A steel service company runs some sixty branches and builds its own handling equipment. Its branches need a driverless, battery-driven floor cart with side posts. The cart carries pipe and bar between the store and the saws, where forklifts now block the aisles. A crane loads it from above. It must dock sideways at the saws and turn where aisles cross. Loads often lie against one row of posts, and thin rod comes in strapped bundles.

Halls are dry, dusty and oily, at 5 to 40 °C. Magnetic guide tape and floor tags are already laid. Chargers (58 V, 100 A) push in two brushes from the side, plus 64 mm above minus, with their middle 420 mm above the floor. ISO 3691-4 applies. Branch fitters do all repairs with hand tools and a crane.

The company's works cuts, bends, rolls, welds, machines, prints plastics, works wood and paints. Foundries, forges, moulders, hardeners, gear cutters, extruders and electronics firms supply the rest.

| Need | Target or limit |
|---|---|
| Payload | 5,000 kg, centred or against one row of posts |
| Bars | 3 to 6 m long |
| Load space | at least 1,050 mm wide, 400 mm high |
| Cart | at most 4,700 long, 1,600 wide, 1,450 mm high |
| Underside of load | at most 850 mm above the floor |
| Empty mass | at most 2,500 kg |
| Turn on the spot, bars up to 4 m | within a 5 m circle |
| Speed | at least 0.4 m/s along, 0.12 m/s sideways |
| Floor | 8 mm sills, crossed lengthwise; 2.5 % cross-fall |
| Push on a post | 5 kN outward, 1.0 m above the floor |
| Supply | 48 V; drives 7.5 kW in all |
| Work per charge | 6 h |
| Change of a wheel with its drive | 4 h, two fitters |
| Volume | 20 a year |
| Works cost | at most €60,000 |

## Design

### Five tonnes against one row of posts

The offset load governs the layout. A 5 t pack of 6 m bars measures about 265 x 400 mm. Against posts whose inner faces stand 625 mm from the centre line, its middle lies at 492 mm. With a 2.2 t cart the joint centre of mass is at 5 x 492 / 7.2 = 342 mm. The supports must bear well outside that, in a cart at most 1,600 mm wide.

Four large casters are the obvious choice. One with a 200 mm wheel and 50 mm trail sweeps about 160 mm, so its swivel must sit near x = 435, and it bears at 385 when it trails inward. Eight twin-wheel casters of 150 mm, two in line at each corner, sweep 116 mm. Their swivels sit at 478 and bear at 448 at worst. That gives 106 mm of margin instead of 43. Four welded skids, 20 mm above the floor, bear at 595 if the cart heels further.

### Moving along, sideways and on the spot

Two wheels driven at different speeds can turn the cart but not move it sideways. Four steered drives can, but they double the motors, reducers and servo drives, which the cost aim rules out. Two identical steered drive units on the centre line, 2,400 mm apart, do all three moves.

### Grip that grows with the load

Eight casters and two drive wheels need springs to stay on a real floor. Drive wheels pressed down hard enough for 5 t would carry 17 of the empty cart's 21.6 kN and leave the casters almost idle. So the casters are sprung too, at 750 N/mm, and the body sinks about 7 mm from empty to full.

Each drive unit has four coil springs of 54 N/mm and two polyurethane buffers of 400 N/mm that join in later. The wheel load, with the 1.78 kN of the unit's moving part, is:

- Empty: 4 x 54 x 14.3 N + 1.78 kN = 4.9 kN.
- Full: 4 x 54 x 21.2 N + 2 x 400 x 2.7 N + 1.78 kN = 8.5 kN.

At a friction of 0.6 the two tyres then pull 10.2 kN.

### A wheel that doesn't hang on its reducer

A 19 Nm motor through 48:1 at 90 % gives 820 Nm, or 5.5 kN at a 150 mm radius. The tyre slips at 5.1 kN, so a larger motor would add nothing. At 187°/s the cart runs 0.49 m/s.

Bolting the wheel to the reducer's flange would put wheel load and sill shocks into its output bearing. Instead, the 142 mm reducer lies inside a hollow spindle, and the hub runs on two 160 x 220 tapered bearings around it. An Oldham coupling passes the torque and takes up 1 mm of offset. The tyre is rated 2,200 kg (21.6 kN); at the upper suspension stop the wheel load is 19.5 kN.

### Steering

Turning a standing wheel scrubs the tyre: 0.6 x 8,500 N x 0.115 m / 4 = 147 Nm. A 2.4 Nm motor, a 35:1 reducer and a 20-tooth pinion on a 135-tooth slewing ring give 510 Nm at 76°/s. The reducer delivers 76 Nm of its 110. Travel is ±140°, with switches beyond it and a hard stop at 145°. The ring also takes about 2.4 kNm of tilting in a skid (6.8 kN x 0.36 m), to be compared with its supplier's load chart.

### Guiding the carriage

For strength I take a friction of 0.8, so 6.8 kN at the floor. Each carriage slides on four 25 mm rods through sleeves with bushes 128 mm apart. The lower bushes take 6.8 x 464 / 128 / 4 = 6.2 kN each, or 8 MPa. Rods alone would have to hold the bottom plate, so two 25 mm walls tie it to the top plate.

A full cart dragged across its wheels also bends the joint between the fork's cheek and its turntable, which holds a braked wheel. With a 40 mm cheek the joint could just open: 2.9 kNm against 2.8. Larger screws than its six M12 of class 12.9 find no room, so the cheek is 50 mm thick and gives them a longer lever. Screws of class 8.8 would not do here: they'd let the joint open at 2.1 kNm. The joint then holds 2.8 x 50 / 40 = 3.5 kNm against 6.8 x 0.313 + 8.5 x 0.099 = 3.0 kNm.

### Frame, deck and posts

The side beams are 100 x 150 x 8 boxes in S355. If the whole load rests on the two middle timbers and on one beam, each timber brings 24.5 kN at 1 m from the casters: 24.5 kNm / 143 cm³ = 171 MPa. Solid or open sections of this torsional stiffness would strain the mass limit.

Four pine timbers under steel straps carry the bars 754 mm above the floor. The straps reach out past the deck to 5 mm from the posts; if they ended flush with the body, thin loose rod could drop through a gap of 25 mm. The posts are 100 mm H sections of welded plate, each on four M16. Their feet end at 515 mm, so the charger's brushes pass beneath. A 5 kN push bends a post by 5 x 0.375 = 1.9 kNm at the upper bolts. With its bolt and access holes deducted, the section sees 47 MPa.

### What twenty a year asks of the shapes

This volume pays for no dies or patterns. The frame is sawn hollow section. Panels and brackets are laser-cut sheet, bent where needed. Hubs, spindles and sleeves are turned from C45. The wheel fork is two milled plates, screwed and dowelled, so no weld pulls it out of true. Guards over gears and cables are printed.

Milling a 4 m frame after welding would be a costly step on every cart. The drive pads stay as welded, and shims at four bolts set each steering axis upright.

### Power, cables and safety

Two 3 kW and two 0.75 kW motors make 7.5 kW. A 48 V, 300 Ah lithium iron phosphate pack holds 14.4 kWh. It stands in a drawer that runs 800 mm out to the side.

Four cables rise from each wheel through the slewing ring and twist in a slack loop of 0.9 m. All nine cables of a unit end in plugs. Two scanners on opposite corners, four stop buttons and a motion monitor feed the safety controller. Sideways travel is held to 0.15 m/s, because a hard stop heels the loaded cart.

### Assembly and service

The frame is welded first and the deck last; then the drive and caster pads are drilled and the frame is painted. Drive units are built on the bench and bolted on from below with four M16 each. Casters, electrical box, battery, sensors, timbers, panels and posts follow. To change a drive unit, fitters lift the cart on to stands, draw nine plugs and lower the unit out whole on a lift table.

### Check against the brief

- **Payload:** centred, met; the casters carry (70.6 − 17) / 8 = 6.7 kN each against 15.7, and the side beams see at most 171 of 355 MPa. Against one row, to be tested: I estimate that a sideways stop brings one caster to its full rating, so it needs a higher one.
- **Bars:** met. Bars of 6 m overhang the deck by 970 mm at each end, so the scanner fields must reach past them.
- **Load space:** met, 1,220 mm of timber (1,050 asked) and 491 mm of straight post above the straps (400 asked).
- **Size:** met, 4,210 x 1,450 x 1,295 mm over scanner guards and posts, within 4,700 x 1,600 x 1,450; about 3 mm higher when empty.
- **Underside of load:** met, 754 mm, or 757 empty, of 850.
- **Mass:** estimated at 2,200 kg of 2,500; to be weighed.
- **Turning circle:** met, 4.4 m of 5 over the guards; centred 4 m bars sweep 4.2 m.
- **Speed:** met, 0.49 m/s along by gearing (0.4 asked); sideways the monitor allows 0.15 (0.12 asked).
- **Sills and cross-fall:** cross-fall missed. Sills are to be tested with a centred load, which leaves the casters 13 mm of rise, and missed with a pack against one row. Four casters then carry nearly all, (70.6 − 17) / 4 = 13.4 kN each, and sink 13 mm. The skids beyond them hang less than 7 mm above the floor and strike an 8 mm sill. On the cross-fall, I estimate that a pack against one row heels the cart onto its skids. They would drag and brake it, so the casters need stiffer springs. These cost some grip under load and press a caster harder on a sill, so the rate has to be worked out for the sills too, with the pack against one row.
- **Post:** met in section (47 of 235 MPa) and bolts (12 kN each; an M16 of class 8.8 holds 91); the beam wall behind the pad goes to the load test.
- **Supply and charger position:** met, 48 V and 7.5 kW; contacts 64 mm apart, plus on top, their middle at 420 mm.
- **Tape and tags:** four tape sensors and a tag reader, to be tried on the laid tape.
- **Dust, oil and heat:** to be tested. In a 40 °C hall the electrical box reaches 40 + 18 = 58 °C, to be compared with its devices' limits. Oil lowers the friction assumed above, so grip and braking need a trial on an oily floor.
- **Work per charge:** to be tested. At an assumed 1.6 kW mean draw the pack lasts 9 h.
- **Drive change:** to be timed.
- **ISO 3691-4:** to be assessed on the first cart.
- **Cost:** not costed. Two equal drive units, stock sections and the unmilled frame serve it.

Weak spot, and what it calls for:

- With no hatch in the deck, a drive change needs a pit or a lifted cart. Nobody may reach under a cart that hangs on the crane, so it rests on four 1 t stands, 1,050 mm high. They go under the low rails at the uprights 625 mm before and behind the middle. With one unit out, the centre of mass shifts by 240 x 1,200 / 1,960 = 147 mm and stays well between them. The 2.4 kN unit comes down on a hand-pumped lift table that rises to 1,000 mm and lowers to 350 mm, with its wheel chocked and its motor on a block. It is 622 mm tall, so its top is then at 972 mm, and it rolls out under the end's tape sensor at 1,050 − 60 + 30 = 1,020 mm.

The model that follows doesn't have the stiffer springs and stronger casters yet, and I won't release it before both are settled. The stands and the lift table must be there before the first drive change. They go beyond hand tools and a crane, so the buyer has yet to agree to them.

design.py (build123d, millimetres) builds the pieces and their assembly, and ends with product, the parts list, where each made piece names the folder of its shop programs. Its other words: bodies: what moves as one, the first standing still; joins: how the copies of a body hold; joints: a tree, each at 0 in the pose drawn; stops: copies that meet at the end of a range; couples: gears, screws, belts and cables; rolls: how it runs on the floor; springs: their two ends; cables: drawn only; order: each copy with the way it comes from, and how far; show: about six seconds of the product at work; along: threaded on before the wire is fixed; bends: pressed aside as the other moves; carries: the load of its use; yearly: how many are made in a year; spec: the ratings, loads, sizes and flows of such a product; drives: what moves each axis; tools: tool points with their payload. Part 1 of 5:

FILE: design.py
"""Pipe-handling AGV, 5 t: welded body, eight stanchions, two sprung steered drive wheels and four pairs of sprung casters."""

import functools
import math

from build123d import *


# ---- Body. The front is toward -y; the rear end is the front end turned half round.
WIDTH, LENGTH, CLEARANCE = 1200, 4050, 60
DECK_Z, DECK_T, OVERHANG = 665, 10, 5
SEAM_SLOT, SEAM_PITCH, SEAM_COUNT, SEAM_Y = (110, 8), 145, 8, 18  # the row of stitch welds along each end of the deck
STATION_PITCH = 1000
STATIONS = [(k - 1.5) * STATION_PITCH for k in range(4)]  # cross beams, timbers and stanchions
SIDE, END = WIDTH / 2, LENGTH / 2
FRAME_TOP = DECK_Z - DECK_T
BEAM_W, BEAM_H, BEAM_WALL, CROSS_WALL = 100, 150, 8, 6
BEAM_Z = FRAME_TOP - BEAM_H
RAIL_W, RAIL_H, RAIL_WALL = 40, 50, 5  # low rails
RAIL_TOP = CLEARANCE + RAIL_H
LOW_RAIL_L = 2560  # it ends short of the casters, which swing out to the panels
END_RAIL_Y = 160  # behind the end face, between the corner plates
BAY_RAIL_W, BAY_RAIL_WALL, BAY_RAIL_Y = 60, 6, 262  # under battery and electrical box
UPRIGHT_W = 100
SKID_Y, SKID_Z, SKID_W, SKID_L, SKID_RAMP = 1200, 20, 30, 150, 40  # anti-tip skids under the outer uprights; the ramps' angle to the floor
DUCT_W, DUCT_H, DUCT_WALL, DUCT_L, DUCT_Y = 50, 30, 2, 900, 1220
DUCT_X, DUCT_Z = SIDE - BEAM_W + DUCT_W / 2, BEAM_Z - DUCT_H / 2
CROSSING_Y, CROSSING_YS, CROSSING_CLAMP_XS = STATIONS[1] - 18, {"scanner": -8, "antenna": 8}, (-400, -120, 160)  # two cables cross under a beam
VENT_D = 7  # lets a closed tube breathe while it is welded
CORNER_T, CORNER_R, CORNER_FRONT, CORNER_SIDE = 6, 10, 185, 190
LIFT_D, LIFT_Y, LIFT_Z, DOUBLER_D, DOUBLER_T = 50, 90, 420, 110, 10  # lifting holes
STRIP_T, STRIP_R, STRIP_H, STRIP_DEPTH = 5, 6, 118, 60
SILL_Z, SILL_H = FRAME_TOP - STRIP_H + STRIP_T, 20  # the floor of the recess, and the band of body between it and the end panel
STRIP_HALF, STRIP_FACE = SIDE - CORNER_FRONT, STRIP_DEPTH - STRIP_T
RIB_XS = (-STRIP_HALF + STRIP_T / 2, 216, STRIP_HALF - STRIP_T / 2)

# ---- Service panels
PANEL_T, PANEL_W, PANEL_TOP = 2, 906, SILL_Z - SILL_H
PANEL_LIP_W, PANEL_LIP, PANEL_LIP_RISE = 730, 20, 4
PANEL_INSET, PANEL_SCREW_ZS = 14, (87, 492)
PANEL_LAP = 20  # the band runs on so far behind the end panel
SIDE_PANEL_PITCH, SIDE_PANEL_W = 1250, 1246
UPRIGHT_YS = [-SKID_Y, -SIDE_PANEL_PITCH / 2, SIDE_PANEL_PITCH / 2, SKID_Y]
SIDE_SCREW_YS = [k * SIDE_PANEL_PITCH + s * (SIDE_PANEL_W / 2 - PANEL_INSET) for k in (-1, 0, 1) for s in (-1, 1)]
VENT, VENT_PITCH, VENT_COLUMNS, VENT_ROWS, VENT_X, VENT_Z = 23, 35, 9, 7, 245, 224
HAND_W, HAND_H, HAND_R, HAND_Z = 120, 48, 18, 442
ISOLATOR_WINDOW, ISOLATOR_WINDOW_AT = (132, 97), (1.5 * VENT_PITCH - VENT_X, VENT_Z - VENT_PITCH)  # in place of 4 x 3 vents

# ---- Stanchions, timbers and chocks
POST, POST_FLANGE, POST_WEB, POST_CAP = 100, 8, 6, 5
POST_FOOT_Z, POST_TOP_Z, POST_TAPER, POST_BEND_R = 515, 1245, 45, 12
POST_H = POST_TOP_Z - POST_FOOT_Z
POST_STIFFENER_ZS = (75, 175)  # above the foot
POST_BOLTS = [(y, z) for y in (-27, 27) for z in (38, 110)]
POST_ACCESS = 26  # openings for a 14 mm bit socket on an extension bar, both 22.5 across
POST_PAD_T, POST_PAD_H, POST_PAD_RISE = 25, 106, 20  # leaves room for a 6 mm fillet above the panels and below the beam's corner
TIMBER_W, TIMBER_H, TIMBER_L, STRAP_T, STRAP_R = 100, 85, 1220, 4, 5
STRAP_GAP = 5  # from strap to stanchion, too narrow for thin rod to drop through
STRAP_SCREW_XS = (-450, 0, 450)
TIMBER_BOLTS, TIMBER_POCKET_D, TIMBER_POCKET = [(-350, -22), (350, -22)], 25, 26
LOAD_Z = DECK_Z + TIMBER_H + STRAP_T
CHOCK_H = 84
WIDE_CHOCK, SLIM_CHOCK = ((0, 0), (70, -112), (205, -4), (205, 0)), ((0, 0), (0, -4), (145, -68), (180, 0))

# ---- Fittings of the ends
BUTTON_X, BUTTON_Z, BUTTON_BASE, BUTTON_SCREWS, BUTTON_HOLE, BUTTON_TRAVEL = 351, 592, 68, 54, 22.3, 4
LAMP_X, LAMP_Z, LAMP_D, LAMP_H, LAMP_SCREWS = 58, 590, 84, 45, 50
PLUG_X, PLUG_Z, PLUG_SCREWS, PLUG_GLAND = -226, 590, (83, 32), 40  # size 10B heavy-duty connector
TAIL_X = -45
ANTENNA_X, ANTENNA_OUT, ANTENNA_Z, ANTENNA_D, ANTENNA_H = -520, 35, 440, 28, 220
ANTENNA_PLATE_W, ANTENNA_PLATE_H, ANTENNA_T, BRACKET_T = 90, 86, 5, 3
ANTENNA_SCREWS = [(x, z) for x in (-32, 32) for z in (18, 72)]
ANTENNA_LEAD = (-488, 412)
GUARD_T, GUARD_R, GUARD_OUT, GUARD_REACH, GUARD_Z, GUARD_H = 3, 66, 20, 124, 63, 192
GUARD_WINDOW_Z, GUARD_WINDOW_H, GUARD_WINDOW_REACH = 107, 84, 107
GUARD_SCREW_REACH, GUARD_SCREW_ZS = 111, (86, 226)
GUARD_STEPS = [((0, 55), (GUARD_Z + GUARD_H, GUARD_Z + GUARD_H + 4)), ((10, 35), (CLEARANCE, GUARD_Z))]  # y and z of the raised edges of its straight sides
SCANNER_D, SCANNER_OUT, SCANNER_Z, SCANNER_H, SCANNER_BACK, SCANNER_LEAD_Z = 106, 20, 100, 130, 35, 205
SCANNER_HEAD_Z, SCANNER_HEADS, SCANNER_FLUTES = 130, (-17, 17, 163, 197), (-40, -140)  # screw heads and flutes round its lower housing, in degrees
NOTCH_REACH, NOTCH_Z, NOTCH_H = 58, 90, 155
TAB_REACH, TAB_Z, TAB_H, TAB_SCREW_REACH, TAB_SCREW_Z, SCANNER_SCREW_X = 104, 110, 44, 90, 140, 18
SENSOR_Z, SENSOR_H, SENSOR_SCREWS, SENSOR_OUT, SENSOR_PLATE_W = 30, 27, 110, 32, 140  # floor sensors
SENSOR_X = 150  # the guide tape lies so far to one side of the drive wheels' track, the tags to the other
JUNCTION_Z, JUNCTION_DEPTH, JUNCTION_SCREWS, JUNCTION_PITCH = 580, 30, 220, 24
TAIL_HOLE, SOUNDER_SCREWS, SOUNDER_H = 18, 90, 70

# ---- Charging contacts: plus above minus, in the free lane between the scanner's guard and the stanchions' feet
CHARGE_X, CHARGE_Y, CHARGE_Z, CHARGE_PLATE_W, CHARGE_PLATE_H, CHARGE_PLATE_T = 586, 470, 420, 190, 160, 8
CHARGE_BLOCK, CHARGE_SCREWS, CHARGE_SEAT, CHARGE_PITCH, CONTACT = (160, 130, 32), (132, 100), 12, 64, (96, 40, 5)
COLLAR_D, COLLAR_L, LUG_T, LUG_L = 36, 18, 3, 45
POLE_D, POLE_NUT_T, POLE_END, LUG_WASHER_T = 20, 6, -26, 2.5  # a contact's copper pole ends 2 beyond the nut that holds it in the block

# ---- Casters. Two small ones in line at each corner swing in less room than one large one, and so bear further out.
CASTER_X, CASTER_Y, CASTER_PITCH = 478, STATIONS[-1], 240  # they swing 6 clear of the panels and 8 of each other
CASTER_H, CASTER_TRAIL, CASTER_D, CASTER_TREAD, CASTER_GAP = 350, 30, 150, 50, 6
CASTER_CROWN = 2  # a crowned tread scrubs little as it swings
CASTER_RISE, CASTER_DROOP, CASTER_RATE = 17, 4, 750  # travel of its spring, and N/mm; the ram meets its buffer at 16 kN, the caster's rating
CASTER_PLATE, CASTER_PLATE_T, CASTER_BOLTS, CASTER_PAD, PAD_T = (175, 140), 14, (140, 105), (200, 380), 25
CASTER_SHIM_T = 2  # chosen, 1 to 3, to level the casters on the welded frame
CASTER_PAD_Z = CASTER_H + CASTER_SHIM_T
PEDESTAL, PEDESTAL_IN, GUSSET_W, GUSSET_H, GUSSET_T = 100, 38, 70, 70, 8  # it stands so far inside the casters' line, beside the cable duct

# ---- Suspension. A drive unit's +y points to the middle of the cart, its +x along the traction motor.
# The body is drawn as it rides with 1.6 t. It sinks on the casters' springs with its load, so that the drive wheels' grip grows with it:
#   payload   height   on a caster   its rise left   drive unit: coil springs + buffers + its own 182 kg = on the floor
#   none      +2.7     1.5 kN        20              3.09 + 0 + 1.78 = 4.9 kN
#   5 t       -4.2     6.7 kN        13              4.55 + 2.2 + 1.78 = 8.5 kN
# In a side move the leading casters trail inward and bear at x = 448; outside them the skids bear at x = 595. With 5 t of 6 m against the leading stanchions:
#   load                     joint centre   heel   on a drive wheel   the same on a 3 % cross-fall   heel in a stop from 0.15 and 0.49 m/s
#   billet at x = 441        x = 307        1.0    8.9 kN             1.3, 7.9 kN                    2.2 and 5.3 degrees
#   pack 265 x 400 at 492    x = 343        1.5    6.6 kN             2.3, 4.6 kN, on the skids      3.1 and 7.5 degrees
# On its skids the cart would go over at 17 degrees. The motion monitor holds side moves to 0.15 m/s.
DRIVE_Y, TRAVEL, STEER_RANGE, STEER_STOP = 1200, 15, 140, 145
BEARER, BEARER_X, DRIVE_PAD_W, DRIVE_PAD_L, DRIVE_BOLTS = 100, 250, 80, 440, (516, 340)
DIAPHRAGM_Y, DIAPHRAGM_T, HARNESS_Z, HARNESS_SLOT, HARNESS_SCREWS, HARNESS_PLATE_T = 450, 8, 600, (360, 48), (300, 64), 4
HARNESS_XS = {"angle": -130, "steering": -90, "steering encoder": -55, "limit 2": -2, "limit 1": 26, "brake switch": 54, "brake": 82, "traction": 122, "traction encoder": 162}
PLUGS = {"Traction plug": (40, 1.5, 48, 85), "Steering plug": (23, 1, 28, 60), "Signal plug": (12, 1, 16, 45)}  # thread, pitch, diameter, length
PLUG_OF = {name: {"traction": "Traction plug", "steering": "Steering plug"}.get(name, "Signal plug") for name in HARNESS_XS}
PLUG_NOSE, SOCKET_TAIL = 10, 4
LOOP_X, LOOP_Y, LOOP_KNEE, SADDLE_Y = 150, -170, 38, -40  # the slack loop of the wheel's four cables, above the top plate
LOOP_RISES = {"brake": 14.5, "traction": 0, "traction encoder": -14.5, "brake switch": -21}
PLATE_T, BOTTOM_T, PLATE_HALF = 20, 12, 235
TOP_PLATE_Z = FRAME_TOP - BEARER - PAD_T - PLATE_T
TOP_PLATE_HALF, TOP_PLATE_IN, TOP_OPENING, TOP_OPENING_Y = 288, 285, (280, 370), 65
CARRIAGE_IN, BOTTOM_Z, BOTTOM_OPENING = 260, 293, 390
ROD_D, ROD_SPAN, ROD_SPIGOT_D, ROD_SPIGOT_L, ROD_THREAD = 25, 370, 20, 11, 30
ROD_PLAY = 0.3  # the carriage lines the rods up before their screws are tightened
ROD_Z = BOTTOM_Z + BOTTOM_T
CAGE_FACING = 1  # the top plate is faced so deep, above for the shims and below for the rods
DRIVE_SHIM, DRIVE_SHIM_T = (60, 80), CAGE_FACING  # one at each bolt; chosen, 0.3 to 2, to set the steering axis upright under the welded pads
ROD_TOP, DRIVE_PAD_Z = TOP_PLATE_Z + CAGE_FACING, TOP_PLATE_Z + PLATE_T
ROD_L, CAGE_H = ROD_TOP - ROD_Z, TOP_PLATE_Z - ROD_Z
SLEEVE_D, SLEEVE_L, SLEEVE_FLANGE_D, SLEEVE_FLANGE_T, SLEEVE_PCD = 50, 160, 80, 10, 65
SLEEVE_Z = ROD_Z + TRAVEL
BUSH_D, BUSH_L, BUSH_DEPTH, SLEEVE_BORE = 28, 30, 31, 26  # ISO 3547 bush 25 x 28 x 30, in H7; a skid puts 6 kN on each
CAGE_X, CAGE_W, CAGE_T, CAGE_SCREW_YS = 252, 150, 25, (-50, 0, 50)  # two walls take the driving force from the bottom plate to the top plate
SEAT_D, SEAT_T, RECESS_D, RECESS = 75, 6, 72, 3
SEAT_L = ROD_TOP - SLEEVE_Z - SLEEVE_L - TRAVEL
SPRING_D, SPRING_WIRE, SPRING_COILS, SPRING_PRESSED = 70, 9, 5.5, 17  # 54 N/mm, 0.9 kN each
BUFFER_D, BUFFER_L, BUFFER_BASE, BUFFER_RATE = 50, 100, 7, 400  # N/mm each; two meet the top plate once the carriage has risen 1.5
BUFFERS = [(s * ROD_SPAN / 2, s * 95) for s in (-1, 1)]
DOWEL_SEAT, DOWEL_HOLE = 9.97, 10.3  # a 10 mm dowel is tight in the first; the play in the second sets the gears' backlash
WASHER_T = 6  # DIN 7349
FIT, WIDE_FIT = 0.04, 0.15  # a sliding pilot is this much under its bore; the second holds over 100 across

# ---- Steering
RING_Z, RING_H, RING_STEP, RING_SEAT_D, FACING = 337, 38, 7, 230, 0.5
TURNTABLE_T, TURNTABLE_D, CABLE_SLOT = 25, 330, (165, 60)  # with the cheek's notch it lets the traction plug through
TURNTABLE_Z = RING_Z + FACING - TURNTABLE_T
RING_BORE, RING_RACE_D, RING_INNER_PCD, RING_OUTER_PCD, RING_BOLTS = 180, 254, 212, 296, 8
CARRIAGE_SEAT = RING_Z + RING_H + RING_STEP
CARRIAGE_Z = CARRIAGE_SEAT - FACING
CARRIAGE_TOP = CARRIAGE_Z + PLATE_T
SPRING_Z = CARRIAGE_TOP - RECESS
SPRING_L = ROD_TOP - SEAT_T - SPRING_Z
MODULE, RING_TEETH, PINION_TEETH, BACKLASH = 2.5, 135, 20, 0.15
MESH = MODULE * (RING_TEETH + PINION_TEETH) / 2
PINION_PHASE = 360 / PINION_TEETH * (RING_TEETH / 4 % 1 - 0.5)
PINION_Z, PINION_W, PINION_BORE, KEY, KEY_L, KEYWAY_TO = RING_Z + 6, 34, 22, 6, 25, 13.8  # DIN 6885 key 6 x 6
STEER_RATIO, STEER_PILOT, STEER_PCD, STEER_REDUCER_H, STEER_MOTOR, STEER_MOTOR_H, STEER_MOTOR_PCD = 35, 80, 100, 95, 80, 125, 90
STEER_FLANGE = 90
GEAR_GUARD_D, GEAR_GUARD_H, GEAR_GUARD_T, GEAR_GUARD_EAR, GEAR_GUARD_R, GEAR_GUARD_WRAP = 68, 54, 3, 5, 48, 126
ENCODER_PILOT, ENCODER_PCD, ENCODER_SHAFT = 36, 69, 10
PICKUP_Z, PICKUP_W, PICKUP_HUB_D, PICKUP_HUB_L = RING_Z + 12, 14, 30, 16
PICKUP_KEY, PICKUP_KEY_L, PICKUP_KEY_FROM, PICKUP_KEYWAY_TO = 3, 16, 3.2, 6.4  # DIN 6885 key 3 x 3: the safety encoder's gear can't slip
STOP_PIN_D, STOP_PIN_R, STOP_PIN_L, STOP_PIN_SEAT, LUG_R, CARRIAGE_BORE = 35, 68, 92, 12, 56, 176  # the pin bears the drive's peak torque
STOP_PIN_Z = TURNTABLE_Z + TURNTABLE_T - STOP_PIN_SEAT
ARM_Z, ARM_T, ARM_SLOT, ARM_MOUTH = STOP_PIN_Z + STOP_PIN_L, 6, (34, 66), 24  # holds the wheel's cables on the steering axis; they are laid in through its mouth
FORK_CABLES = {"traction": 0, "brake": 21, "traction encoder": -16.5, "brake switch": -25}  # side by side along y
SLOPE_FOOT, SLOPE_HEAD = (165, 252), (10, 372)  # x and z of their climb from the motor into the slewing ring, 17 clear of ring and tyre
GUIDE_T, GUIDE_W, GUIDE_ZS, GUIDE_SCREW_Y, GUIDE_SCREW_Z, GUIDE_EAR = 14, 90, (255, 308), 38, 268, 5
LIMIT_R, LIMIT_ANGLE, LIMIT_L, LIMIT_H, LIMIT_SCREWS = 86.5, 180 - STEER_RANGE - 10, 40, 12, (14, 30)  # a switch sees the pin past the range, in time to brake before the hard stop

# ---- Drive wheel. Places are measured along the axle from the steering axis.
WHEEL_D, WHEEL_W, HUB_D, WHEEL_RATIO = 300, 120, 260, 48
AXLE_Z = WHEEL_D / 2
TYRE_W, TYRE_SEAT_D, RIM_D, RIM_FLANGE_T = 115, HUB_D - 0.04, 276, 8  # the tyre's rim slides on, H7 on g6, and is bolted: it doesn't squeeze the bearings' bore
BEARING_BORE, BEARING_D, CONE_W, CUP_W, SPACER_W = 160, 220, 38, 30, 8  # 32932 tapered roller bearing
CONE_SEAT_D, CUP_SEAT_D = BEARING_BORE - 0.03, BEARING_D - 0.03  # g6, since the spindle stands still and the cones slide on by hand, and N7
CAGE_ROOM_D, CAGE_ROOM_L = 213, 9  # the bearing's least abutment diameter at the cup's thin face, and the room for its cage
SEAL_BORE, SEAL_D, SEAL_W = 180, 215, 15  # wider than the rollers, so that the hub draws off with its inner cone
NUT_D, NUT_W, NUT_PITCH, NUT_PIN_PCD = 190, 12, 2, 176
NUT_AT = -SPACER_W - CONE_W - NUT_W
CHEEK_AT, CHEEK_R, CHEEK_PCD, CHEEK_BOLTS, CHEEK_NOTCH = 77, 120, 205, 8, 50
CHEEK_T, CHEEK_SEAT, CHEEK_SEAT_D = 50, 3, 250  # the thickness and six screws of class 12.9 keep the joint with the turntable shut in a skid; the spindle's seat is faced 3 deep
CHEEK_MID, CHEEK_OUT = CHEEK_AT - CHEEK_SEAT + CHEEK_T / 2, CHEEK_AT - CHEEK_SEAT + CHEEK_T
CHEEK_TOP = TURNTABLE_Z + FACING - AXLE_Z
CHEEK_SCREW_YS, CHEEK_DOWEL_Y, CHEEK_DOWEL_IN, CHEEK_POCKET_D, CHEEK_POCKET = (45, 86, 108), 65, 18, 20, 13
SPINDLE_FLANGE_D, SPINDLE_FLANGE_T, SPINDLE_PILOT_D, SPINDLE_PILOT_L, SPINDLE_BORE = 230, 14, 180, 5, 144
REDUCER_D, REDUCER_SEAT, MOTOR_FLANGE_D, MOTOR_FLANGE_T, MOTOR_PCD = 142, 44, 178, 10, 162
MOTOR_WASHER_T = 1.6  # ISO 7092, hardened, between the screws' heads and the motor's aluminium flange
SPINDLE_END = CHEEK_AT + SPINDLE_PILOT_L
MOTOR_AT, MOTOR_D, MOTOR_L = SPINDLE_END + MOTOR_FLANGE_T, 146, 148
BRAKE_AT, BRAKE_D, BRAKE_L, BRAKE_PCD = MOTOR_AT + MOTOR_L, 130, 42, 112
SHAFT_ENCODER_D, SHAFT_ENCODER_L, SHAFT_ENCODER_PCD = 72, 15, 84
TERMINAL_AT, TERMINAL_Z = 190, 252
LEAD_Y, BRAKE_LEAD_AT, BRAKE_LEAD_UP, SHAFT_LEAD_AT, SHAFT_LEAD_UP = 30, 30, 72, 9, 44  # the sockets of brake and encoder, beside the terminal box
LEVER_AT, LEVER_L, LEVER_THROW = 10, 150, 10  # the brake's hand release
RELEASE_Y, RELEASE_AT = MOTOR_D / 2 + 3, 3  # a switch on the motor sees the lever at home, 2 from its face; latched open, the lever is 16 away
COVER_D, COVER_T, COVER_SPIGOT_BORE, COVER_PCD, COVER_BOLTS, COVER_SINK = HUB_D - 1, 14, 204, 240, 12, 13.4
COVER_SPIGOT_L = WHEEL_W / 2 - SPACER_W - CUP_W
OUTPUT_PILOT, OUTPUT_PCD = 50, 80  # class 12.9 screws here and at the motor's flange grip with three times the torque of a skid
# An Oldham coupling takes the torque from the reducer to the cover, so that the hub runs on its own bearings alone. Its ring slides along the dog's arms,
# and across them in the cover's slot, in the hub's grease: it takes up 1 of offset and 0.5 of length each way. Its flanks bear 40 MPa at the peak torque.
DOG_D, DOG_T, DOG_W, DOG_ROOT_R, COUPLING_PLAY, COUPLING_FLOAT, LEAD_IN = 104, 12, 32, 5, 0.08, 0.5, 0.8
COUPLING_D, COUPLING_BORE, COUPLING_T, COUPLING_WEB, TONGUE_H = 180, 114, 24, 12, 10
COVER_FLOOR = DOG_T + COUPLING_WEB + 2 * COUPLING_FLOAT
COVER_SLOT_L, COVER_SLOT_R, COVER_SLOT, DOME_D, DOME_H = 200, 9.5, TONGUE_H + 1, 218, 44
ORING_BORE, ORING_CORD, ORING_GROOVE, ORING_AT = 215, 3, 4, 4

# ---- Battery and electrical box
BATTERY_X, BATTERY, BATTERY_FOOT, BATTERY_FOOT_T = -100, (480, 660, 300), 40, 7
# The battery stands in a drawer. With the panel off and its plugs drawn, it runs out 800 to the slides' stops, where a crane takes it by its ears.
TRAY_T, TRAY_L, TRAY_W, TRAY_H, TRAY_X, TRAY_RISE = 4, 800, 690, 70, -190, 14
SLIDE_T, SLIDE_H, SLIDE_WEB, SLIDE_SCREW_XS = 19, 76, 6, (-360, -120, 120, 360)
SLIDE_SLOT = 8  # the slides' M5 pass slots of this length, which take up the scatter of their pitch
CRADLE_W, CRADLE_H, CRADLE_BOLT_XS = TRAY_W + 2 * (SLIDE_T + TRAY_T), 94, (-300, 300)
HANDLE_X, HANDLE_SCREWS, HANDLE_H = -365, 120, 60
BAY_HOLE = 7.5  # for M6 into the welded rails
BATTERY_Z = RAIL_TOP + TRAY_RISE + TRAY_T
BOX_X, BOX_DEPTH, BOX_L, BOX_H, BOX_T, BOX_LIP, BOX_BOLT_XS = 370, 160, 1060, 370, 2, 24, (410, 490)
BOX_Z, STANDOFF_L, CHASSIS, CHASSIS_T = RAIL_TOP + BOX_H / 2, 12, (1010, 316), 4
CHASSIS_FACE = STANDOFF_L + CHASSIS_T
CHASSIS_SCREWS = [(x, y) for x in (-494, 494) for y in (-140, 140)]
LID_SCREWS = [(x, y * (BOX_H / 2 - 14)) for x in (-480, 0, 480) for y in (-1, 1)]
BATTERY_LEADS, BUS_LEAD = {"plus": (-305, -75), "minus": (-305, -135)}, (-220, 35)
SOCKET_X, SOCKET_H, SOCKET_YS = -180, 20, {"plus": -150, "minus": -210, "bus": -100, "charge plus": 45, "charge minus": -45}  # on the battery's lid, by the side that opens
FAN_AT, OUTLET_AT, FAN_OPENING, FAN_SCREWS = (400, 0), (-400, 40), 112, 130  # 60 m3/h carry off the 365 W of full power with a rise of 18 K
BOX_END_X = BOX_L / 2 - 6
BOX_GROMMET, ENTRY_SLOT, ENTRY_OUT = 22, (28, 312), 119
DIN_Y, DIN_L, DIN_SCREW_XS, FOOT_T, STUD_H = 100, 650, (-300, 0, 300), 5, 6  # EN 60715 rail 35 x 7.5
BOARD_AT, BOARD, BOARD_T = (240, -105), (140, 90), 1.6
BOARD_HOLES = [(x, y) for x in (-65, 0, 65) for y in (-40, 40)]
BOARD_Z, HEADER_H = STANDOFF_L - CHASSIS_T, 10
BOARD_TERMINALS = {"supply": (-44, -33), "front brake": (-42, 34), "rear brake": (-20, 34), "front lamp": (20, 34), "rear lamp": (42, 34), "control": (30, -33), "safety": (-60, 12)}
# Each bought device on the chassis plate: places, width, height, depth, terminals.
DEVICES = {
    "Traction drive": ([(-410, 55), (410, 55)], 150, 170, 48, {"motor": (0, -30), "encoder": (0, -70), "plus": (45, -50), "minus": (-45, -50), "bus": (0, 30), "stop": (40, 30)}),
    "Steering drive": ([(-410, -105), (410, -105)], 150, 62, 40, {"motor": (0, 15), "encoder": (0, -20), "plus": (50, 0), "minus": (-50, 0), "bus": (25, 0), "stop": (-25, 0)}),
    "Fuse": ([(-215, -10)], 110, 30, 40, {"in": (-35, 0), "out": (35, 0)}),
    "Isolator": ([(-190, -110)], 76, 60, 50, {"in": (-25, 18), "out": (25, 18)}),
    "Control fuse": ([(-131, -105)], 24, 50, 40, {"in": (0, -12), "out": (0, 12)}),
    "Contactor": ([(-70, -25), (50, -25)], 76, 54, 56, {"in": (-20, 8), "out": (20, 8), "coil": (0, -16), "mirror": (22, -16)}),
    "Distribution block": ([(170, 0), (-50, -125)], 120, 26, 40, {k: (20 * k - 50, 0) for k in range(6)}),
    "Precharge unit": ([(90, -120)], 70, 30, 28, {"in": (-22, 0), "out": (22, 0), "coil": (0, 0)}),
    "Branch fuse block": ([(283, -5)], 84, 44, 40, {"in": (0, -12), "safety": (-32, 10), "control": (-16, 10), "front": (0, 10), "rear": (16, 10), "fan": (32, 10)}),
}
DIN_DEVICES = {
    "Terminal strip": ([(-285, DIN_Y), (285, DIN_Y)], 60, 100, 50, {"trunk": (0, 12), "side tape": (-18, -39), "limit 1": (0, -16), "limit 2": (0, -27), "tag": (0, -39), "link": (18, 30), "safe": (-18, 30), "lamp": (18, -20), "supply": (18, 5), "key": (-18, 5)}),
    "Converter": ([(-210, DIN_Y)], 80, 100, 66, {"plus": (-30, -38), "minus": (0, -38), "out": (30, -10), "key": (-30, 30)}),
    "Safety controller": ([(-108, DIN_Y)], 110, 100, 66, {"front scanner": (-30, 43), "rear scanner": (30, 43), "front": (-35, 15), "rear": (35, 15), "supply": (0, -10), "coil 1": (-30, -38), "coil 2": (30, -38), "link": (35, -15), "stop": (0, 15), "brakes": (0, -38), "mirror": (-35, -15),
                                                         "front release": (-15, -24), "rear release": (15, -24), "motion": (46, 30)}),
    "Motion monitor": ([(-21, DIN_Y)], 60, 100, 66, {"front angle": (-20, 0), "rear angle": (20, 0), "front drive": (-20, -20), "rear drive": (20, -20), "front wheel": (-20, -40), "rear wheel": (20, -40), "link": (0, 30)}),
    "Vehicle controller": ([(102, DIN_Y)], 170, 100, 66, {"front": (-60, 5), "rear": (60, 5), "front bus": (-65, -20), "rear bus": (65, -20), "supply": (-20, -10), "board": (45, -38), "precharge": (10, -38), "battery": (-45, -38), "link": (-30, 15), "net": (25, -10)}),
    "Radio": ([(221, DIN_Y)], 50, 100, 66, {"antenna": (0, 30), "net": (0, -10)}),
}
# Each cable through an end of the box: diameter and height above the box's middle.
ENTRIES = {"scanner": (8, 143), "antenna": (5, 130), "trunk": (10, 112), "angle": (6, 96), "limit 1": (4, 84), "limit 2": (4, 73), "tag": (6, 61), "side tape": (6, 48),
           "traction": (20, 25), "traction encoder": (7, -15), "brake switch": (4, -35), "brake": (6, -55), "steering": (10, -90), "steering encoder": (7, -125)}

# ---- The load
BAR_D, ROD_STOCK_D, LOAD_Y, BAND_T = 76, 24, -920, 1.5
BUNDLE_X, BUNDLE_L, BUNDLE_ROWS = -375, 3100, (5, 8, 9, 10, 9, 10, 9, 8, 7, 4)
STACK_X, STACK_L, PAIR_X, PAIR_L = -75, 3100, 104, 2850

PITCH = {3: 0.5, 4: 0.7, 5: 0.8, 6: 1, 8: 1.25, 10: 1.5, 12: 1.75, 16: 2}  # metric coarse
CLEAR = {3: 3.4, 4: 4.5, 5: 5.5, 6: 6.6, 8: 9, 10: 11, 12: 13.5, 16: 17.5}
UP, DOWN, LEFT, RIGHT, FORE, AFT = (0, 0, 1), (0, 0, -1), (-1, 0, 0), (1, 0, 0), (0, -1, 0), (0, 1, 0)
CUT = Mode.SUBTRACT
ON_BASE = (Align.CENTER, Align.CENTER, Align.MIN)
COS45 = math.sqrt(0.5)


# ======== Patterns and features

def grid(w, h):
    return [(x * w / 2, y * h / 2) for x in (-1, 1) for y in (-1, 1)]


def polar(r, angle):
    return r * math.cos(math.radians(angle)), r * math.sin(math.radians(angle))


def circle_of(pcd, count, start=0, about=(0, 0)):
    return [(about[0] + x, about[1] + y) for x, y in (polar(pcd / 2, start + 360 * k / count) for k in range(count))]


def facing(normal, points):
    """Places whose z looks along the normal."""
    return [Plane(origin=p, z_dir=normal).location for p in points]


def level(z, points, normal=UP):
    return facing(normal, [(x, y, z) for x, y in points])


def within(outer, *inner):
    """Every inner place in every outer one."""
    return [a * b for a in outer for b in (within(*inner) if len(inner) > 1 else inner[0])]


def block(xs, ys, zs, mode=Mode.ADD):
    with Locations((min(xs), min(ys), min(zs))):
        Box(*(max(v) - min(v) for v in (xs, ys, zs)), align=(Align.MIN,) * 3, mode=mode)


def bosses(d, height, places):
    with Locations(*places):
        Cylinder(d / 2, height, align=ON_BASE)


def disc(d, z0, z1, mode=Mode.ADD):
    with Locations((0, 0, z0)):
        Cylinder(d / 2, z1 - z0, align=ON_BASE, mode=mode)


def holes(d, depth, places):
    with Locations(*places):
        Cylinder(d / 2, depth, align=(Align.CENTER, Align.CENTER, Align.MAX), mode=CUT)


def drilled_depth(d, depth):
    return depth + 3 * PITCH[d]


def tapped(d, depth, places):
    """Blind threads, with the tap drill's hole beyond them."""
    holes(d, depth, places)
    holes(round(d - PITCH[d], 1), drilled_depth(d, depth), places)


def turned(profile, mode=Mode.ADD):
    """Revolves (diameter, z) corners about z."""
    with BuildSketch(Plane.XZ) as section:
        Polygon(*[(d / 2, z) for d, z in profile], align=None)
    revolve(section.sketch, Axis.Z, mode=mode)


def ring(bore, d, z0, z1, c=0.5):
    """Corners of a ring with all four edges chamfered."""
    return [(bore + 2 * c, z0), (d - 2 * c, z0), (d, z0 + c), (d, z1 - c), (d - 2 * c, z1), (bore + 2 * c, z1), (bore, z1 - c), (bore, z0 + c)]


def tube_radius(wall):
    return 1.5 * wall


def tube(plane, w, h, wall, length):
    """A length of hollow section, about its middle."""
    with BuildSketch(plane) as section:
        RectangleRounded(w, h, tube_radius(wall))
        RectangleRounded(w - 2 * wall, h - 2 * wall, tube_radius(wall) - wall, mode=CUT)
    extrude(section.sketch, length / 2, both=True)


def folded(plane, corners, t, r):
    """The section of bent sheet along the corners of its middle line; r is the inside radius."""
    with BuildSketch(plane) as section:
        with BuildLine():
            FilletPolyline(*corners, radius=r + t / 2)
        trace(line_width=t)
    return section.sketch


def teeth(count):
    """An involute spur gear's outline, with a tooth on +x."""
    pitch_r = MODULE * count / 2
    base_r, tip_r, root_r = pitch_r * math.cos(math.radians(20)), pitch_r + MODULE, pitch_r - 1.25 * MODULE
    involute = lambda r: math.degrees(math.tan(a := math.acos(base_r / r)) - a)
    half = lambda r: math.degrees((math.pi * MODULE - 2 * BACKLASH) / 4 / pitch_r) + involute(pitch_r) - involute(max(r, base_r))
    start_r = max(base_r, root_r)
    with BuildSketch() as tooth:
        with BuildLine():
            for s in (-1, 1):
                ThreePointArc(*[polar(r, s * half(r)) for r in (start_r, (start_r + tip_r) / 2, tip_r)])
                Line(*[polar(r, s * half(r)) for r in (root_r - 1, start_r)])
            for r in (tip_r, root_r - 1):
                Line(polar(r, -half(r)), polar(r, half(r)))
        make_face()
    with BuildSketch() as outline:
        Circle(root_r)
        with PolarLocations(0, count):
            add(tooth.sketch)
    return outline.sketch


# ======== Hole patterns that two pieces share

def on_faces(reach, zs, out=0):
    """Places on both faces of a scanner corner, whose frame has y along the inward diagonal."""
    return [at for s in (1, -1) for at in facing((s, -1, 0), [(s * (reach + out) * COS45, (reach - out) * COS45, z) for z in zs])]


RODS = grid(ROD_SPAN, ROD_SPAN)
SLEEVE_SCREWS = [p for rod in RODS for p in circle_of(SLEEVE_PCD, 3, 90, rod)]
CAGE_SCREWS = [(s * CAGE_X, y) for s in (-1, 1) for y in CAGE_SCREW_YS]
DRIVE_DOWELS = [(s * DRIVE_BOLTS[0] / 2, 0) for s in (-1, 1)]
INNER_BOLTS, OUTER_BOLTS = circle_of(RING_INNER_PCD, RING_BOLTS), circle_of(RING_OUTER_PCD, RING_BOLTS, 22.5)
INNER_DOWELS, OUTER_DOWELS = circle_of(RING_INNER_PCD, 2, 112.5), circle_of(RING_OUTER_PCD, 2, 90)
NIPPLE_AT = polar(RING_INNER_PCD / 2, 247.5)
STEER_AT, ENCODER_AT = (0, MESH), (-MESH, 0)
STEER_SCREWS, STEER_MOTOR_SCREWS, ENCODER_SCREWS = circle_of(STEER_PCD, 4), circle_of(STEER_MOTOR_PCD, 4, 45), circle_of(ENCODER_PCD, 3, 60)
GEAR_GUARDS = [Rot(0, 0, angle) * Pos(MESH, 0, 0) for angle in (90, 180)]  # over the pinion and the encoder gear
GEAR_GUARD_SCREWS = [polar(GEAR_GUARD_R, angle) for angle in (-45, 45)]
SPINDLE_BOLTS, MOTOR_BOLTS = circle_of(CHEEK_PCD, CHEEK_BOLTS, 180 / CHEEK_BOLTS), circle_of(MOTOR_PCD, 8, 22.5)
HUB_BOLTS, COVER_SCREWS, OUTPUT_BOLTS = circle_of(COVER_PCD, COVER_BOLTS), circle_of(COVER_PCD, 3, 180 / COVER_BOLTS), circle_of(OUTPUT_PCD, 12)
BRAKE_BOLTS, SHAFT_ENCODER_SCREWS = circle_of(BRAKE_PCD, 3), circle_of(SHAFT_ENCODER_PCD, 2, 90)
RELEASE_SEAT = [Plane((0, -RELEASE_Y, MOTOR_L + RELEASE_AT), x_dir=DOWN, z_dir=FORE).location]
RELEASE_SCREWS = within(RELEASE_SEAT, level(0, [(x, 0) for x in LIMIT_SCREWS]))
CHEEK_SCREWS, CHEEK_DOWELS = ([(CHEEK_MID, s * y) for s in (-1, 1) for y in ys] for ys in (CHEEK_SCREW_YS, [CHEEK_DOWEL_Y]))
GUIDE_SCREWS = [(AXLE_Z - GUIDE_SCREW_Z, s * GUIDE_SCREW_Y) for s in (-1, 1)]
BATTERY_BOLTS = grid(BATTERY[0] + BATTERY_FOOT, 2 * BAY_RAIL_Y)
CRADLE_BOLTS = [(x, s * BAY_RAIL_Y) for x in CRADLE_BOLT_XS for s in (-1, 1)]
HANDLE_FEET = circle_of(HANDLE_SCREWS, 2, 90)
CONTACTS = [(0, s * CHARGE_PITCH / 2) for s in (1, -1)]
FILTER_SCREWS = [(x + u, y + v) for x, y in (FAN_AT, OUTLET_AT) for u, v in grid(FAN_SCREWS, FAN_SCREWS)]
SENSOR_XS = (-SENSOR_SCREWS / 2, SENSOR_SCREWS / 2)
CASTER_PAIR = [Pos(0, s * CASTER_PITCH / 2, 0) for s in (-1, 1)]
DIAGONAL = Rot(0, 0, -45)


def device_screws(name):
    _, w, h, _, _ = DEVICES[name]
    return grid(w - 20, h + 14) if w > 120 else [(0, s * (h / 2 + 7)) for s in (-1, 1)]


DEVICE_SCREWS = [(x + u, y + v) for name in DEVICES for x, y in DEVICES[name][0] for u, v in device_screws(name)]
BOARD_POSTS = [(BOARD_AT[0] + u, BOARD_AT[1] + v) for u, v in BOARD_HOLES]


# ======== Frame: S355 hollow sections and plate, MAG welded

def make_side_beam():
    with BuildPart() as beam:
        tube(Plane.XZ, BEAM_W, BEAM_H, BEAM_WALL, LENGTH - 2 * STRIP_DEPTH)
    return beam.part


def make_cross_beam():
    with BuildPart() as beam:
        tube(Plane.YZ, BEAM_W, BEAM_H, CROSS_WALL, WIDTH - 2 * BEAM_W)
        holes(VENT_D, CROSS_WALL, level(-BEAM_H / 2, [(0, 0)], DOWN))
    return beam.part


def make_end_cross_beam():  # carries a junction box
    with BuildPart() as beam:
        add(make_cross_beam())
        holes(5, CROSS_WALL, facing(FORE, [(s * JUNCTION_SCREWS / 2, -BEAM_W / 2, JUNCTION_Z - BEAM_Z - BEAM_H / 2) for s in (-1, 1)]))
    return beam.part


def make_drive_bearer():
    with BuildPart() as bearer:
        tube(Plane.XZ, BEARER, BEARER, CROSS_WALL, STATION_PITCH - BEAM_W)
        holes(VENT_D, CROSS_WALL, level(-BEARER / 2, [(0, 350)], DOWN))
    return bearer.part


def make_drive_pad():  # its face stays as welded; shims take up what the frame is out of flat
    with BuildPart() as pad:
        Box(DRIVE_PAD_W, DRIVE_PAD_L, PAD_T, align=ON_BASE)
        holes(16, PAD_T, level(PAD_T, [(0, s * DRIVE_BOLTS[1] / 2) for s in (-1, 1)]))
        holes(DOWEL_SEAT, PAD_T, level(PAD_T, [(0, 0)]))
    return pad.part


def make_drive_shim():
    with BuildPart() as shim:
        with BuildSketch():
            RectangleRounded(*DRIVE_SHIM, 5)
        extrude(amount=DRIVE_SHIM_T)
        holes(CLEAR[16], DRIVE_SHIM_T, z_at(DRIVE_SHIM_T))
    return shim.part


def make_diaphragm():
    with BuildPart() as plate:
        with BuildSketch():
            Rectangle(2 * BEARER_X - BEARER, BEARER)
            with Locations((0, HARNESS_Z - FRAME_TOP + BEARER / 2)):
                SlotOverall(*HARNESS_SLOT, mode=CUT)
        extrude(amount=DIAPHRAGM_T)
        holes(5, DIAPHRAGM_T, within([Pos(0, HARNESS_Z - FRAME_TOP + BEARER / 2, 0)], level(DIAPHRAGM_T, grid(*HARNESS_SCREWS))))
    return plate.part


def make_pedestal():
    with BuildPart() as pedestal:
        tube(Plane.XY, PEDESTAL, PEDESTAL, BEAM_WALL, BEAM_Z - CASTER_PAD_Z - PAD_T)
        holes(VENT_D, BEAM_WALL, facing(FORE, [(0, -PEDESTAL / 2, 0)]))
    return pedestal.part


def gusset(w, h, t, toe=10):
    with BuildPart() as plate:
        with BuildSketch():
            Polygon((0, 0), (0, -h), (toe, -h), (w, -toe), (w, 0), align=None)
        extrude(amount=t)
    return plate.part


def make_pedestal_gusset():
    return gusset(GUSSET_W, GUSSET_H, GUSSET_T)


def make_caster_pad():
    with BuildPart() as pad:
        Box(*CASTER_PAD, PAD_T, align=ON_BASE)
        holes(12, PAD_T, within(CASTER_PAIR, level(PAD_T, grid(*CASTER_BOLTS))))
    return pad.part


def make_caster_shim():
    with BuildPart() as shim:
        with BuildSketch():
            RectangleRounded(*CASTER_PLATE, 12)
        extrude(amount=CASTER_SHIM_T)
        holes(CLEAR[12], CASTER_SHIM_T, level(CASTER_SHIM_T, grid(*CASTER_BOLTS)))
    return shim.part


def make_low_rail():
    with BuildPart() as rail:
        tube(Plane.XZ, RAIL_W, RAIL_H, RAIL_WALL, LOW_RAIL_L)
        holes(5, RAIL_WALL, facing(RIGHT, [(RAIL_W / 2, y, PANEL_SCREW_ZS[0] - CLEARANCE - RAIL_H / 2) for y in SIDE_SCREW_YS[1:-1]]))
        holes(5, RAIL_WALL, facing(LEFT, [(-RAIL_W / 2, y, 0) for y in SENSOR_XS]))
    return rail.part


def make_skid():  # clear of the floor until the cart heels 2 degrees; it then bears, brakes, and keeps the drive wheels within their travel
    ramp = (CLEARANCE - SKID_Z) / math.tan(math.radians(SKID_RAMP))
    with BuildPart() as skid:
        with BuildSketch(Plane.YZ):
            Polygon((ramp - SKID_L / 2, SKID_Z), (SKID_L / 2 - ramp, SKID_Z), (SKID_L / 2, CLEARANCE), (-SKID_L / 2, CLEARANCE), align=None)
        extrude(amount=SKID_W / 2, both=True)
    return skid.part


def make_upright():
    height = BEAM_Z - RAIL_TOP
    with BuildPart() as upright:
        tube(Plane.XY, RAIL_W, UPRIGHT_W, RAIL_WALL, height)
        holes(5, RAIL_WALL, facing(RIGHT, [(RAIL_W / 2, y - UPRIGHT_YS[2], PANEL_SCREW_ZS[1] - RAIL_TOP - height / 2) for y in SIDE_SCREW_YS[3:5]]))
    return upright.part


def make_end_rail():
    with BuildPart() as rail:
        tube(Plane.YZ, RAIL_W, RAIL_H, RAIL_WALL, WIDTH - 2 * CORNER_T)
        holes(5, RAIL_WALL, level(RAIL_H / 2, circle_of(SOUNDER_SCREWS, 2)))
        holes(5, RAIL_WALL, facing(FORE, [(s * SENSOR_X + x, -RAIL_W / 2, 0) for s in (-1, 1) for x in SENSOR_XS]))
    return rail.part


def make_bay_rail():
    with BuildPart() as rail:
        tube(Plane.YZ, BAY_RAIL_W, RAIL_H, BAY_RAIL_WALL, WIDTH - 2 * RAIL_W)
        holes(6, BAY_RAIL_WALL, level(RAIL_H / 2, [(x, 0) for x in (*(TRAY_X + x for x in CRADLE_BOLT_XS), *BOX_BOLT_XS)]))
        holes(5, BAY_RAIL_WALL, facing(FORE, [(x - SENSOR_X, -BAY_RAIL_W / 2, 0) for x in SENSOR_XS]))
    return rail.part


def make_cable_duct():
    with BuildPart() as duct:
        tube(Plane.XZ, DUCT_W, DUCT_H, DUCT_WALL, DUCT_L)
    return duct.part


def make_end_deck():  # the seams lie under the second and third timber
    with BuildPart() as deck:
        with BuildSketch() as outline:
            Rectangle(WIDTH + 2 * OVERHANG, END + OVERHANG - STATION_PITCH / 2, align=(Align.CENTER, Align.MIN))
            fillet(outline.vertices().group_by(Axis.Y)[0], OVERHANG)
            with Locations((0, SEAM_Y)):
                with GridLocations(SEAM_PITCH, 0, SEAM_COUNT, 1):
                    SlotOverall(*SEAM_SLOT, mode=CUT)
        extrude(amount=DECK_T)
        holes(8, DECK_T, level(DECK_T, [(x, END + OVERHANG + station + y) for station in STATIONS[:2] for x, y in TIMBER_BOLTS]))
    return deck.part


def make_middle_deck():
    with BuildPart() as deck:
        Box(WIDTH + 2 * OVERHANG, STATION_PITCH, DECK_T, align=ON_BASE)
    return deck.part


def corner_plate(inward):
    """An upright corner of the body about its foot point on the floor; inward is the way along x to the panel."""
    half = CORNER_T / 2
    with BuildPart() as plate:
        section = folded(Plane.XY.offset(CLEARANCE), [(inward * CORNER_FRONT, half), (inward * half, half), (inward * half, CORNER_SIDE)], CORNER_T, CORNER_R)
        extrude(section, FRAME_TOP - CLEARANCE, dir=UP)
        block((0, inward * CORNER_T), (STRIP_DEPTH, CORNER_SIDE), (BEAM_Z, FRAME_TOP), CUT)  # room for the side beam
        holes(6, CORNER_T, facing(FORE, [(inward * (SIDE - PANEL_W / 2 + PANEL_INSET), 0, z) for z in PANEL_SCREW_ZS]))
        holes(5, CORNER_T, facing((-inward, 0, 0), [(0, END + SIDE_SCREW_YS[0], z) for z in PANEL_SCREW_ZS]))
        holes(LIFT_D, CORNER_T, facing((-inward, 0, 0), [(0, LIFT_Y, LIFT_Z)]))
    return plate.part


def make_plain_corner():
    return corner_plate(-1)

def make_scanner_corner():
    with BuildPart() as plate:
        add(corner_plate(1))
        block((0, NOTCH_REACH), (0, NOTCH_REACH), (NOTCH_Z, NOTCH_Z + NOTCH_H), CUT)
        holes(5, CORNER_T, within([DIAGONAL], on_faces(GUARD_SCREW_REACH, GUARD_SCREW_ZS) + on_faces(TAB_SCREW_REACH, [TAB_SCREW_Z])))
    return plate.part


def make_antenna_corner():
    with BuildPart() as plate:
        add(make_scanner_corner())
        holes(6, CORNER_T, facing(FORE, [(SIDE + ANTENNA_X + x, 0, ANTENNA_Z + z) for x, z in ANTENNA_SCREWS]))
        holes(11, CORNER_T, facing(FORE, [(SIDE + ANTENNA_LEAD[0], 0, ANTENNA_LEAD[1])]))
    return plate.part


def make_lifting_doubler():
    with BuildPart() as doubler:
        with BuildSketch():
            Circle(DOUBLER_D / 2)
            Circle(LIFT_D / 2, mode=CUT)
        extrude(amount=DOUBLER_T)
    return doubler.part


def on_strip(points, about=(0, 0)):
    """Places on the web of a control strip, whose origin is the middle of its upper front edge."""
    return facing(FORE, [(about[0] + x, STRIP_FACE, about[1] + z - FRAME_TOP) for x, z in points])


def control_strip():
    half, reach, web = STRIP_T / 2, SIDE - CORNER_T - CORNER_R, STRIP_DEPTH - STRIP_T / 2
    with BuildPart() as strip:
        extrude(folded(Plane.YZ, [(0, -half), (web, -half), (web, half - STRIP_H), (CORNER_T, half - STRIP_H)], STRIP_T, STRIP_R), reach, both=True)
        for s in (-1, 1):
            block((s * STRIP_HALF, s * reach), (0, CORNER_T), (-STRIP_H, 0), CUT)
            holes(BUTTON_HOLE, STRIP_T, on_strip([(s * BUTTON_X, BUTTON_Z)]))
            holes(3, STRIP_T, on_strip(grid(BUTTON_SCREWS, BUTTON_SCREWS), (s * BUTTON_X, BUTTON_Z)))
        holes(CLEAR[4], STRIP_T, on_strip(circle_of(LAMP_SCREWS, 2), (LAMP_X, LAMP_Z)))
        holes(17, STRIP_T, on_strip([(LAMP_X, LAMP_Z)]))
    return strip.part


def make_rear_strip():  # as the front one, with the key switch and the reset button
    with BuildPart() as strip:
        add(control_strip())
        holes(BUTTON_HOLE, STRIP_T, on_strip([(PLUG_X, PLUG_Z), (TAIL_X, PLUG_Z)]))
    return strip.part


def make_front_strip():
    with BuildPart() as strip:
        add(control_strip())
        holes(4, STRIP_T, on_strip(grid(*PLUG_SCREWS), (PLUG_X, PLUG_Z)))
        with Locations(on_strip([(PLUG_X, PLUG_Z)])[0].position):
            Box(60, 4 * STRIP_T, 35, mode=CUT)  # panel cut-out of a size 10B housing
        holes(TAIL_HOLE, STRIP_T, on_strip([(TAIL_X, PLUG_Z)]))
    return strip.part


def make_charge_plate():  # hangs from the side beam, beside an upright; the contacts' middle is its origin
    left, top = CHARGE_Y - UPRIGHT_YS[2] + UPRIGHT_W / 2, BEAM_Z - CHARGE_Z
    with BuildPart() as plate:
        with BuildSketch():
            with Locations((left, top)):
                Rectangle(CHARGE_PLATE_W, CHARGE_PLATE_H, align=(Align.MIN, Align.MAX))
            SlotCenterToCenter(CHARGE_PITCH, COLLAR_D + 2, rotation=90, mode=CUT)
        extrude(amount=-CHARGE_PLATE_T)
        holes(6, CHARGE_PLATE_T, level(0, grid(*CHARGE_SCREWS)))
    return plate.part


def make_panel_stop():  # the band under the recess, flush with both corner plates; it backs the end panel's upper edge
    with BuildPart() as bar:
        block((-STRIP_HALF, STRIP_HALF), (0, CORNER_T), (-PANEL_LAP, SILL_H))
    return bar.part


def make_strip_rib():
    with BuildPart() as rib:
        with BuildSketch() as outline:
            Rectangle(STRIP_FACE, STRIP_H - 2 * STRIP_T, align=(Align.MIN, Align.CENTER))
            chamfer(outline.vertices().group_by(Axis.X)[-1], STRIP_R)
        extrude(amount=STRIP_T)
    return rib.part


# ======== Stanchions; x runs outward from the inner face, z up from the foot

def make_post_pad():
    with BuildPart() as pad:
        block((-POST_PAD_T, 0), (-POST / 2, POST / 2), (POST_PAD_RISE, POST_PAD_RISE + POST_PAD_H))
        holes(16, POST_PAD_T, facing(RIGHT, [(0, y, z) for y, z in POST_BOLTS]))
    return pad.part


def make_post_inner_flange():
    with BuildPart() as flange:
        block((0, POST_FLANGE), (-POST / 2, POST / 2), (0, POST_H))
        holes(CLEAR[16], POST_FLANGE, facing(RIGHT, [(POST_FLANGE, y, z) for y, z in POST_BOLTS]))
    return flange.part


def post_foot(inset):
    """The outer edge of a stanchion from foot to top, so far inside its skin."""
    shift = inset * math.tan(math.radians(22.5))
    return [(POST_FLANGE, inset), (POST - POST_TAPER - shift, inset), (POST - inset, POST_TAPER + shift), (POST - inset, POST_H)]


def make_post_outer_flange():
    with BuildPart() as flange:
        extrude(folded(Plane.XZ, post_foot(POST_FLANGE / 2), POST_FLANGE, POST_BEND_R), POST / 2, both=True)
        holes(POST_ACCESS, POST_FLANGE, facing(RIGHT, [(POST, y, z) for y, z in POST_BOLTS if z > POST_TAPER]))
        for y in {y for y, _ in POST_BOLTS}:  # slots through the knee for the lower bolts' driver
            with BuildSketch(Plane.XZ.offset(-y)):
                Polygon((POST + 5, 65), (60, 65), (50, 40), (POST - 10, 0), (POST + 5, 0), align=None)
            extrude(amount=POST_ACCESS / 2, both=True, mode=CUT)
    return flange.part


def make_post_web():
    with BuildPart() as web:
        with BuildSketch(Plane.XZ):
            with BuildLine():
                FilletPolyline(*post_foot(POST_FLANGE), radius=POST_BEND_R)
                Polyline((POST - POST_FLANGE, POST_H), (POST_FLANGE, POST_H), (POST_FLANGE, POST_FLANGE))
            make_face()
        extrude(amount=POST_WEB / 2, both=True)
    return web.part


def make_post_stiffener():
    with BuildPart() as stiffener:
        block((POST_FLANGE, POST - POST_FLANGE), (0, (POST - POST_WEB) / 2), (0, POST_WEB))
    return stiffener.part


def make_post_cap():
    with BuildPart() as cap:
        with BuildSketch(Plane.XZ):
            Circle(POST / 2)
            Circle(POST / 2 - POST_CAP, mode=CUT)
            Rectangle(POST, POST / 2, align=(Align.CENTER, Align.MAX), mode=CUT)
        extrude(amount=POST / 2, both=True)
    return cap.part


# ======== Timbers

def make_timber():
    with BuildPart() as timber:
        Box(TIMBER_L, TIMBER_W, TIMBER_H, align=ON_BASE)
        with Locations(*[(x, 0, TIMBER_H) for x in STRAP_SCREW_XS]):  # pilot holes
            Cylinder(1.6, 30, align=(Align.CENTER, Align.CENTER, Align.MAX), mode=CUT)
            with Locations((0, 0, -30.5)):
                Cone(0, 1.6, 1, mode=CUT)
        holes(TIMBER_POCKET_D, TIMBER_POCKET, level(TIMBER_H, TIMBER_BOLTS))
        holes(10, TIMBER_H, level(TIMBER_H, TIMBER_BOLTS))
    return timber.part


def make_timber_strap():
    x, z = SIDE + POST_PAD_T - STRAP_GAP - STRAP_T / 2, TIMBER_H + STRAP_T / 2
    with BuildPart() as strap:
        extrude(folded(Plane.XZ, [(-x, 2), (-x, z), (x, z), (x, 2)], STRAP_T, STRAP_R), TIMBER_W / 2, both=True)
        with Locations(*[(x, 0, TIMBER_H + STRAP_T) for x in STRAP_SCREW_XS]):
            CounterSinkHole(CLEAR[5] / 2, 5, STRAP_T, 90)
    return strap.part


def chock(corners):
    with BuildPart() as wedge:
        with BuildSketch():
            Polygon(*corners, align=None)
        extrude(amount=CHOCK_H)
    return wedge.part


def make_wide_chock():
    return chock(WIDE_CHOCK)


def make_slim_chock():
    return chock(SLIM_CHOCK)


# ======== Panels, guards and brackets
# The cut edges of panels, guards, deck, corner plates, strips, straps and stanchions are brushed to about R0.3 before the coat, and drawn square

def panel_screws(width):
    return [(s * (width / 2 - PANEL_INSET), z) for s in (-1, 1) for z in PANEL_SCREW_ZS]


def panel_blank(width, screw, hand_slots=True):
    """A service panel in front of y = 0."""
    with BuildSketch(Plane.XZ) as outline:
        with Locations((0, CLEARANCE)):
            Rectangle(width, PANEL_TOP - CLEARANCE, align=(Align.CENTER, Align.MIN))
        fillet(outline.vertices(), 2)
        if hand_slots:
            with Locations((-VENT_X, HAND_Z), (VENT_X, HAND_Z)):
                RectangleRounded(HAND_W, HAND_H, HAND_R, mode=CUT)
        with Locations(*panel_screws(width)):
            Circle(CLEAR[screw] / 2 + 0.2, mode=CUT)
    extrude(outline.sketch, PANEL_T)


def vent_fields():
    with Locations(Plane.XZ):
        with Locations((-VENT_X, VENT_Z), (VENT_X, VENT_Z)):
            with GridLocations(VENT_PITCH, VENT_PITCH, VENT_COLUMNS, VENT_ROWS):
                Box(VENT, VENT, 4 * PANEL_T, mode=CUT)


def make_end_panel():
    half, lip_z, relief = PANEL_T / 2, CLEARANCE + PANEL_LIP_RISE, PANEL_LIP_W / 2 + PANEL_T
    with BuildPart() as sheet:
        panel_blank(PANEL_W, 6)
        block((-relief, relief), (-PANEL_T, 0), (CLEARANCE, lip_z + 3 * PANEL_T), CUT)
        lip = folded(Plane.YZ, [(-half, lip_z + 3 * PANEL_T), (-half, lip_z + half), (PANEL_LIP, lip_z + half)], PANEL_T, PANEL_T)
        extrude(lip, PANEL_LIP_W / 2, both=True)
        vent_fields()
    return sheet.part


def vented_side_panel(window, at):  # vents as at the ends
    with BuildPart() as sheet:
        panel_blank(SIDE_PANEL_W, 5)
        vent_fields()
        with BuildSketch(Plane.XZ):
            with Locations(at):
                RectangleRounded(*window, 3)
        extrude(amount=PANEL_T, mode=CUT)
    return sheet.part


def make_side_panel():  # a hand reaches the isolator through it
    return vented_side_panel(ISOLATOR_WINDOW, ISOLATOR_WINDOW_AT)


def make_charge_panel():  # in front of the battery; the charging contacts stand through it
    return vented_side_panel((CHARGE_BLOCK[0] + 6, CHARGE_BLOCK[1] + 6), (-CHARGE_Y, CHARGE_Z))


def make_wheel_panel():  # closed, since it guards the casters and the drive unit
    with BuildPart() as sheet:
        panel_blank(SIDE_PANEL_W, 5, hand_slots=False)
    return sheet.part


def beside_face(reach, out, s):
    """A point so far along a face of the scanner corner and so far off it."""
    return s * (reach + out) * COS45, (reach - out) * COS45
